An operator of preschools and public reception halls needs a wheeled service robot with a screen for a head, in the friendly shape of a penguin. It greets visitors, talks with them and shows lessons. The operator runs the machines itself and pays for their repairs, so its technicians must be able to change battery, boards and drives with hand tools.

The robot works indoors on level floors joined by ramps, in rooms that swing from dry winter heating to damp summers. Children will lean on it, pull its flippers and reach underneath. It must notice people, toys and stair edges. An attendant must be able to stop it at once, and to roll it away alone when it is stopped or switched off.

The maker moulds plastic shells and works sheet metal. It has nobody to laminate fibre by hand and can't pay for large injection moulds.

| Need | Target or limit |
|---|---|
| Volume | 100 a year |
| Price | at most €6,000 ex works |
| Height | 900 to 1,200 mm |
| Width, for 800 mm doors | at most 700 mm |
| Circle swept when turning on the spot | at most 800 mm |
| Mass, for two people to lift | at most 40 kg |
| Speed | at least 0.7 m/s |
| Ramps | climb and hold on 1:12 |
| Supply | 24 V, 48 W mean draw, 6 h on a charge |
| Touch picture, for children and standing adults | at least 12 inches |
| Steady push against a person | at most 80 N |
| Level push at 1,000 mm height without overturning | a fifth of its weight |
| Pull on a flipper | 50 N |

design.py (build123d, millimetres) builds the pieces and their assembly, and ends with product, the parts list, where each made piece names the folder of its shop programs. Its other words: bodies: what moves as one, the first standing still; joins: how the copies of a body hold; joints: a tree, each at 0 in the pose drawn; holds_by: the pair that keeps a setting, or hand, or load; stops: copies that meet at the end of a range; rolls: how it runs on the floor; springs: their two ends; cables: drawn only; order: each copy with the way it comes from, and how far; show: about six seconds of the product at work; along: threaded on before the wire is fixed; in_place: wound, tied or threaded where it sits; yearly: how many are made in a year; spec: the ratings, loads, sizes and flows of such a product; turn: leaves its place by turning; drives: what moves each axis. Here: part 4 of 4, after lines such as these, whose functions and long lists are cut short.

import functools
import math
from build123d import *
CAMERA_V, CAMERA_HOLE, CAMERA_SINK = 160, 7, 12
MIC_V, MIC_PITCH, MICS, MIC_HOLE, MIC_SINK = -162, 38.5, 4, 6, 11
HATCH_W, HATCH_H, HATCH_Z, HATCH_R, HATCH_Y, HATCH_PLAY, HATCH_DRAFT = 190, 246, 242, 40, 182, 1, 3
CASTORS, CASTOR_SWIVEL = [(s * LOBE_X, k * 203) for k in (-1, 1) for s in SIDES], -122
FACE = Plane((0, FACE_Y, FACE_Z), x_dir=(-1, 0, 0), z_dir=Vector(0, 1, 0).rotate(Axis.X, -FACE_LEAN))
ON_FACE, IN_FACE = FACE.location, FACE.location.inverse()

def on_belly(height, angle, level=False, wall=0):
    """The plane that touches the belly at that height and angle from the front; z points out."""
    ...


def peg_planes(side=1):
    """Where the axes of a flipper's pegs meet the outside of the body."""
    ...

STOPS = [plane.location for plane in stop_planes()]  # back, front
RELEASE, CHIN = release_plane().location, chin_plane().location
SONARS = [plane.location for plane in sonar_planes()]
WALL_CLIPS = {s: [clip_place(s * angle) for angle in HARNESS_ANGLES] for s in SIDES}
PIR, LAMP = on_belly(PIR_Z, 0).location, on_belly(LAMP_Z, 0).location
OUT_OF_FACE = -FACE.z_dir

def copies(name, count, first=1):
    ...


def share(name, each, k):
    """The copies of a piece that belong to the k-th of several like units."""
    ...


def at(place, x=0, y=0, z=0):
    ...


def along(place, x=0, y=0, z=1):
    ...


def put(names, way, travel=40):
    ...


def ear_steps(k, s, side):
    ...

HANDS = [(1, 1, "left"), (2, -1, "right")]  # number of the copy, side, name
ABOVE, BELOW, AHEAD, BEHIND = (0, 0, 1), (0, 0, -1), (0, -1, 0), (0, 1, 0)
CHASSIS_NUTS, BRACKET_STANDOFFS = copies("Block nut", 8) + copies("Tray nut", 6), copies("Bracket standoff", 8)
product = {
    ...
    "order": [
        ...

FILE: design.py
        {"group": "body", "steps": [
            {"put": ["Body shell-1"]}, put(copies("Shell nut", 8), BELOW), put(copies("Hatch nut", 4), BEHIND), put("Rim bead-1", BELOW),
            *[step for k, s, side in HANDS for step in (put(f"@{side} flipper", peg_planes(s)[0].z_dir, 200),
                                                       *[put(share(name, 2, k), -peg_planes(s)[0].z_dir, 600) for name in ("Wedge washer", "Flipper screw")])],
            put("@ring", BELOW, 600),
            *[{"put": [name], "path": [along(place, z=-110), [0, 0, -500]]} for name, place in
              [*[(f"@sonar {k}", place) for k, place in enumerate(SONARS, 1)], ("Visitor sensor-1", PIR), ("Status lamp-1", LAMP)]],
            *[{"put": [f"Harness clip-{k}"], "path": [along(place, z=110), [0, 0, -500]]} for k, place in enumerate(WALL_CLIPS[1] + WALL_CLIPS[-1], 5)],
            put(["Brake release switch-1", "Brake release button-1"], along(RELEASE), 50), {"put": ["Brake release nut-1"], "path": [along(RELEASE, z=-60), [0, 0, -500]]},
            *[step for k, place in enumerate(STOPS, 1) for step in (
                put([f"Emergency stop body-{k}", f"Emergency stop button-{k}"], along(place)),
                *[{"put": [f"Emergency stop {part}-{k}"], "path": [along(place, z=-60), [0, 0, -500]]} for part in ("nut", "contacts")])]]},
        {"group": "camera", "steps": [{"put": ["Camera holder-1"]}, put("Camera window-1", OUT_OF_FACE), put("Camera-1", FACE.z_dir), put(copies("Camera screw", 4), FACE.z_dir)]},
        {"group": "depth camera", "steps": [{"put": ["Depth camera holder-1"]}, *[put(name, along(CHIN, z=-1)) for name in ("Depth camera-1", copies("Depth camera screw", 2))]]},
        {"group": "microphones", "steps": [{"put": ["Microphone holder-1"]}, put("Microphone array-1", FACE.z_dir), put(copies("Microphone screw", 2), FACE.z_dir)]},
        {"group": "nut plate", "steps": [{"put": ["Neck nut plate-1"]}, put(copies("Neck nut", 4), ABOVE)]},
        {"group": "bracket", "steps": [{"put": ["Head bracket-1"]}, put(BRACKET_STANDOFFS, OUT_OF_FACE)]},
        {"group": "display", "steps": [{"put": ["Touch display-1"]}, put("Screen gasket-1", FACE.z_dir)]},
        {"group": "head", "steps": [
            {"put": ["Head shell-1"]}, put(copies("Cap nut", 4), FACE.z_dir), {"put": ["@nut plate"], "path": [[0, 0, 170], [0, -300, 0]]},
            *[step for hand in HANDS for step in ear_steps(*hand)],
            {**put("@bracket", OUT_OF_FACE, 80), "turn": {"at": at(ON_FACE), "axis": list(FACE.z_dir), "angle": 90}},  # it goes in on its side
            {"put": copies("Adhesive bed", 2), "in_place": "poured"},
            *[{"put": [name], "path": [along(ON_FACE, z=45), along(ON_FACE, 0, -v, 0), along(ON_FACE, z=280)]} for name, v in (("@camera", CAMERA_V), ("@microphones", MIC_V))],
            {"put": ["@depth camera"], "path": [along(CHIN, z=-30), along(ON_FACE, z=45), along(ON_FACE, 0, -MIC_V, 0), along(ON_FACE, z=280)]},
            put("@display", OUT_OF_FACE), put(copies("Display screw", 4), FACE.z_dir, 280),
            put(["Computer-1", "Voice board-1"], FACE.z_dir, 280), put(copies("Module screw", 8), FACE.z_dir, 280)]},
        {"group": "top", "steps": [  # for service it lifts off whole, once its two plugs are pulled at the hatch and the shell screws are out
            {"put": ["@body"]}, put("@head", ABOVE), put(copies("Neck screw", 4), BELOW, 600)]},
        put("@top", ABOVE, 600), put(copies("Shell screw", 8), BELOW),  # the collar's screws are now tightened from the open head, down through the neck's access holes
        put("Head cap-1", FACE.z_dir), put(copies("Cap screw", 4), FACE.z_dir),
        put(copies("Tray standoff", 6), BELOW), put("Base tray-1", BELOW, 110), put(copies("Tray screw", 6), BELOW),
        {"group": "battery", "steps": [{"put": ["Battery tray-1"]}, put("Battery mat-1", ABOVE, 80), put("Battery-1", ABOVE, 80),
                                       {"put": copies("Battery strap", 2), "in_place": "threaded"}]},
        put("@battery", BEHIND, 360), put(copies("Battery screw", 2), BEHIND, 120),
        {"group": "hatch", "steps": [
            {"put": ["Rear hatch-1"]}, put("Fan filter-1", AHEAD), put(["Fan frame-1", "Fan rotor-1"], AHEAD), put("Fan guard-1", AHEAD), put(copies("Fan screw", 4), AHEAD, 50),
            put(["Main switch-1", "Main switch rocker-1"], BEHIND, 50), put("Charge socket-1", AHEAD), put("Charge socket nut-1", BEHIND), put("Ultrasonic sensor-6", AHEAD)]},
        {**put("@hatch", BEHIND, 110), "turn": {"at": list(on_belly(HATCH_Z + HATCH_H / 2, 180).origin), "axis": [1, 0, 0], "angle": 10}},
        put(copies("Hatch screw", 4), BEHIND, 100)],
    "show": [
        {"move": {"roll": 60, **{f"swivel {k}": -270 - CASTOR_SWIVEL for k in range(1, 5)}}, "seconds": 0.7},
        {"move": {"roll": 700, "fan": 1080}, "seconds": 2},
        {"light": True, "seconds": 1},
        {"move": {"roll": 640, **{f"swivel {k}": -90 - CASTOR_SWIVEL for k in range(1, 5)}}, "seconds": 0.7},
        {"move": {"roll": 0, "fan": 2160}, "seconds": 2}],
    "spec": {"size": [None, None, 1050], "grams": 31000,
             "volts": 24, "watts": 48, "run_hours": 6}}
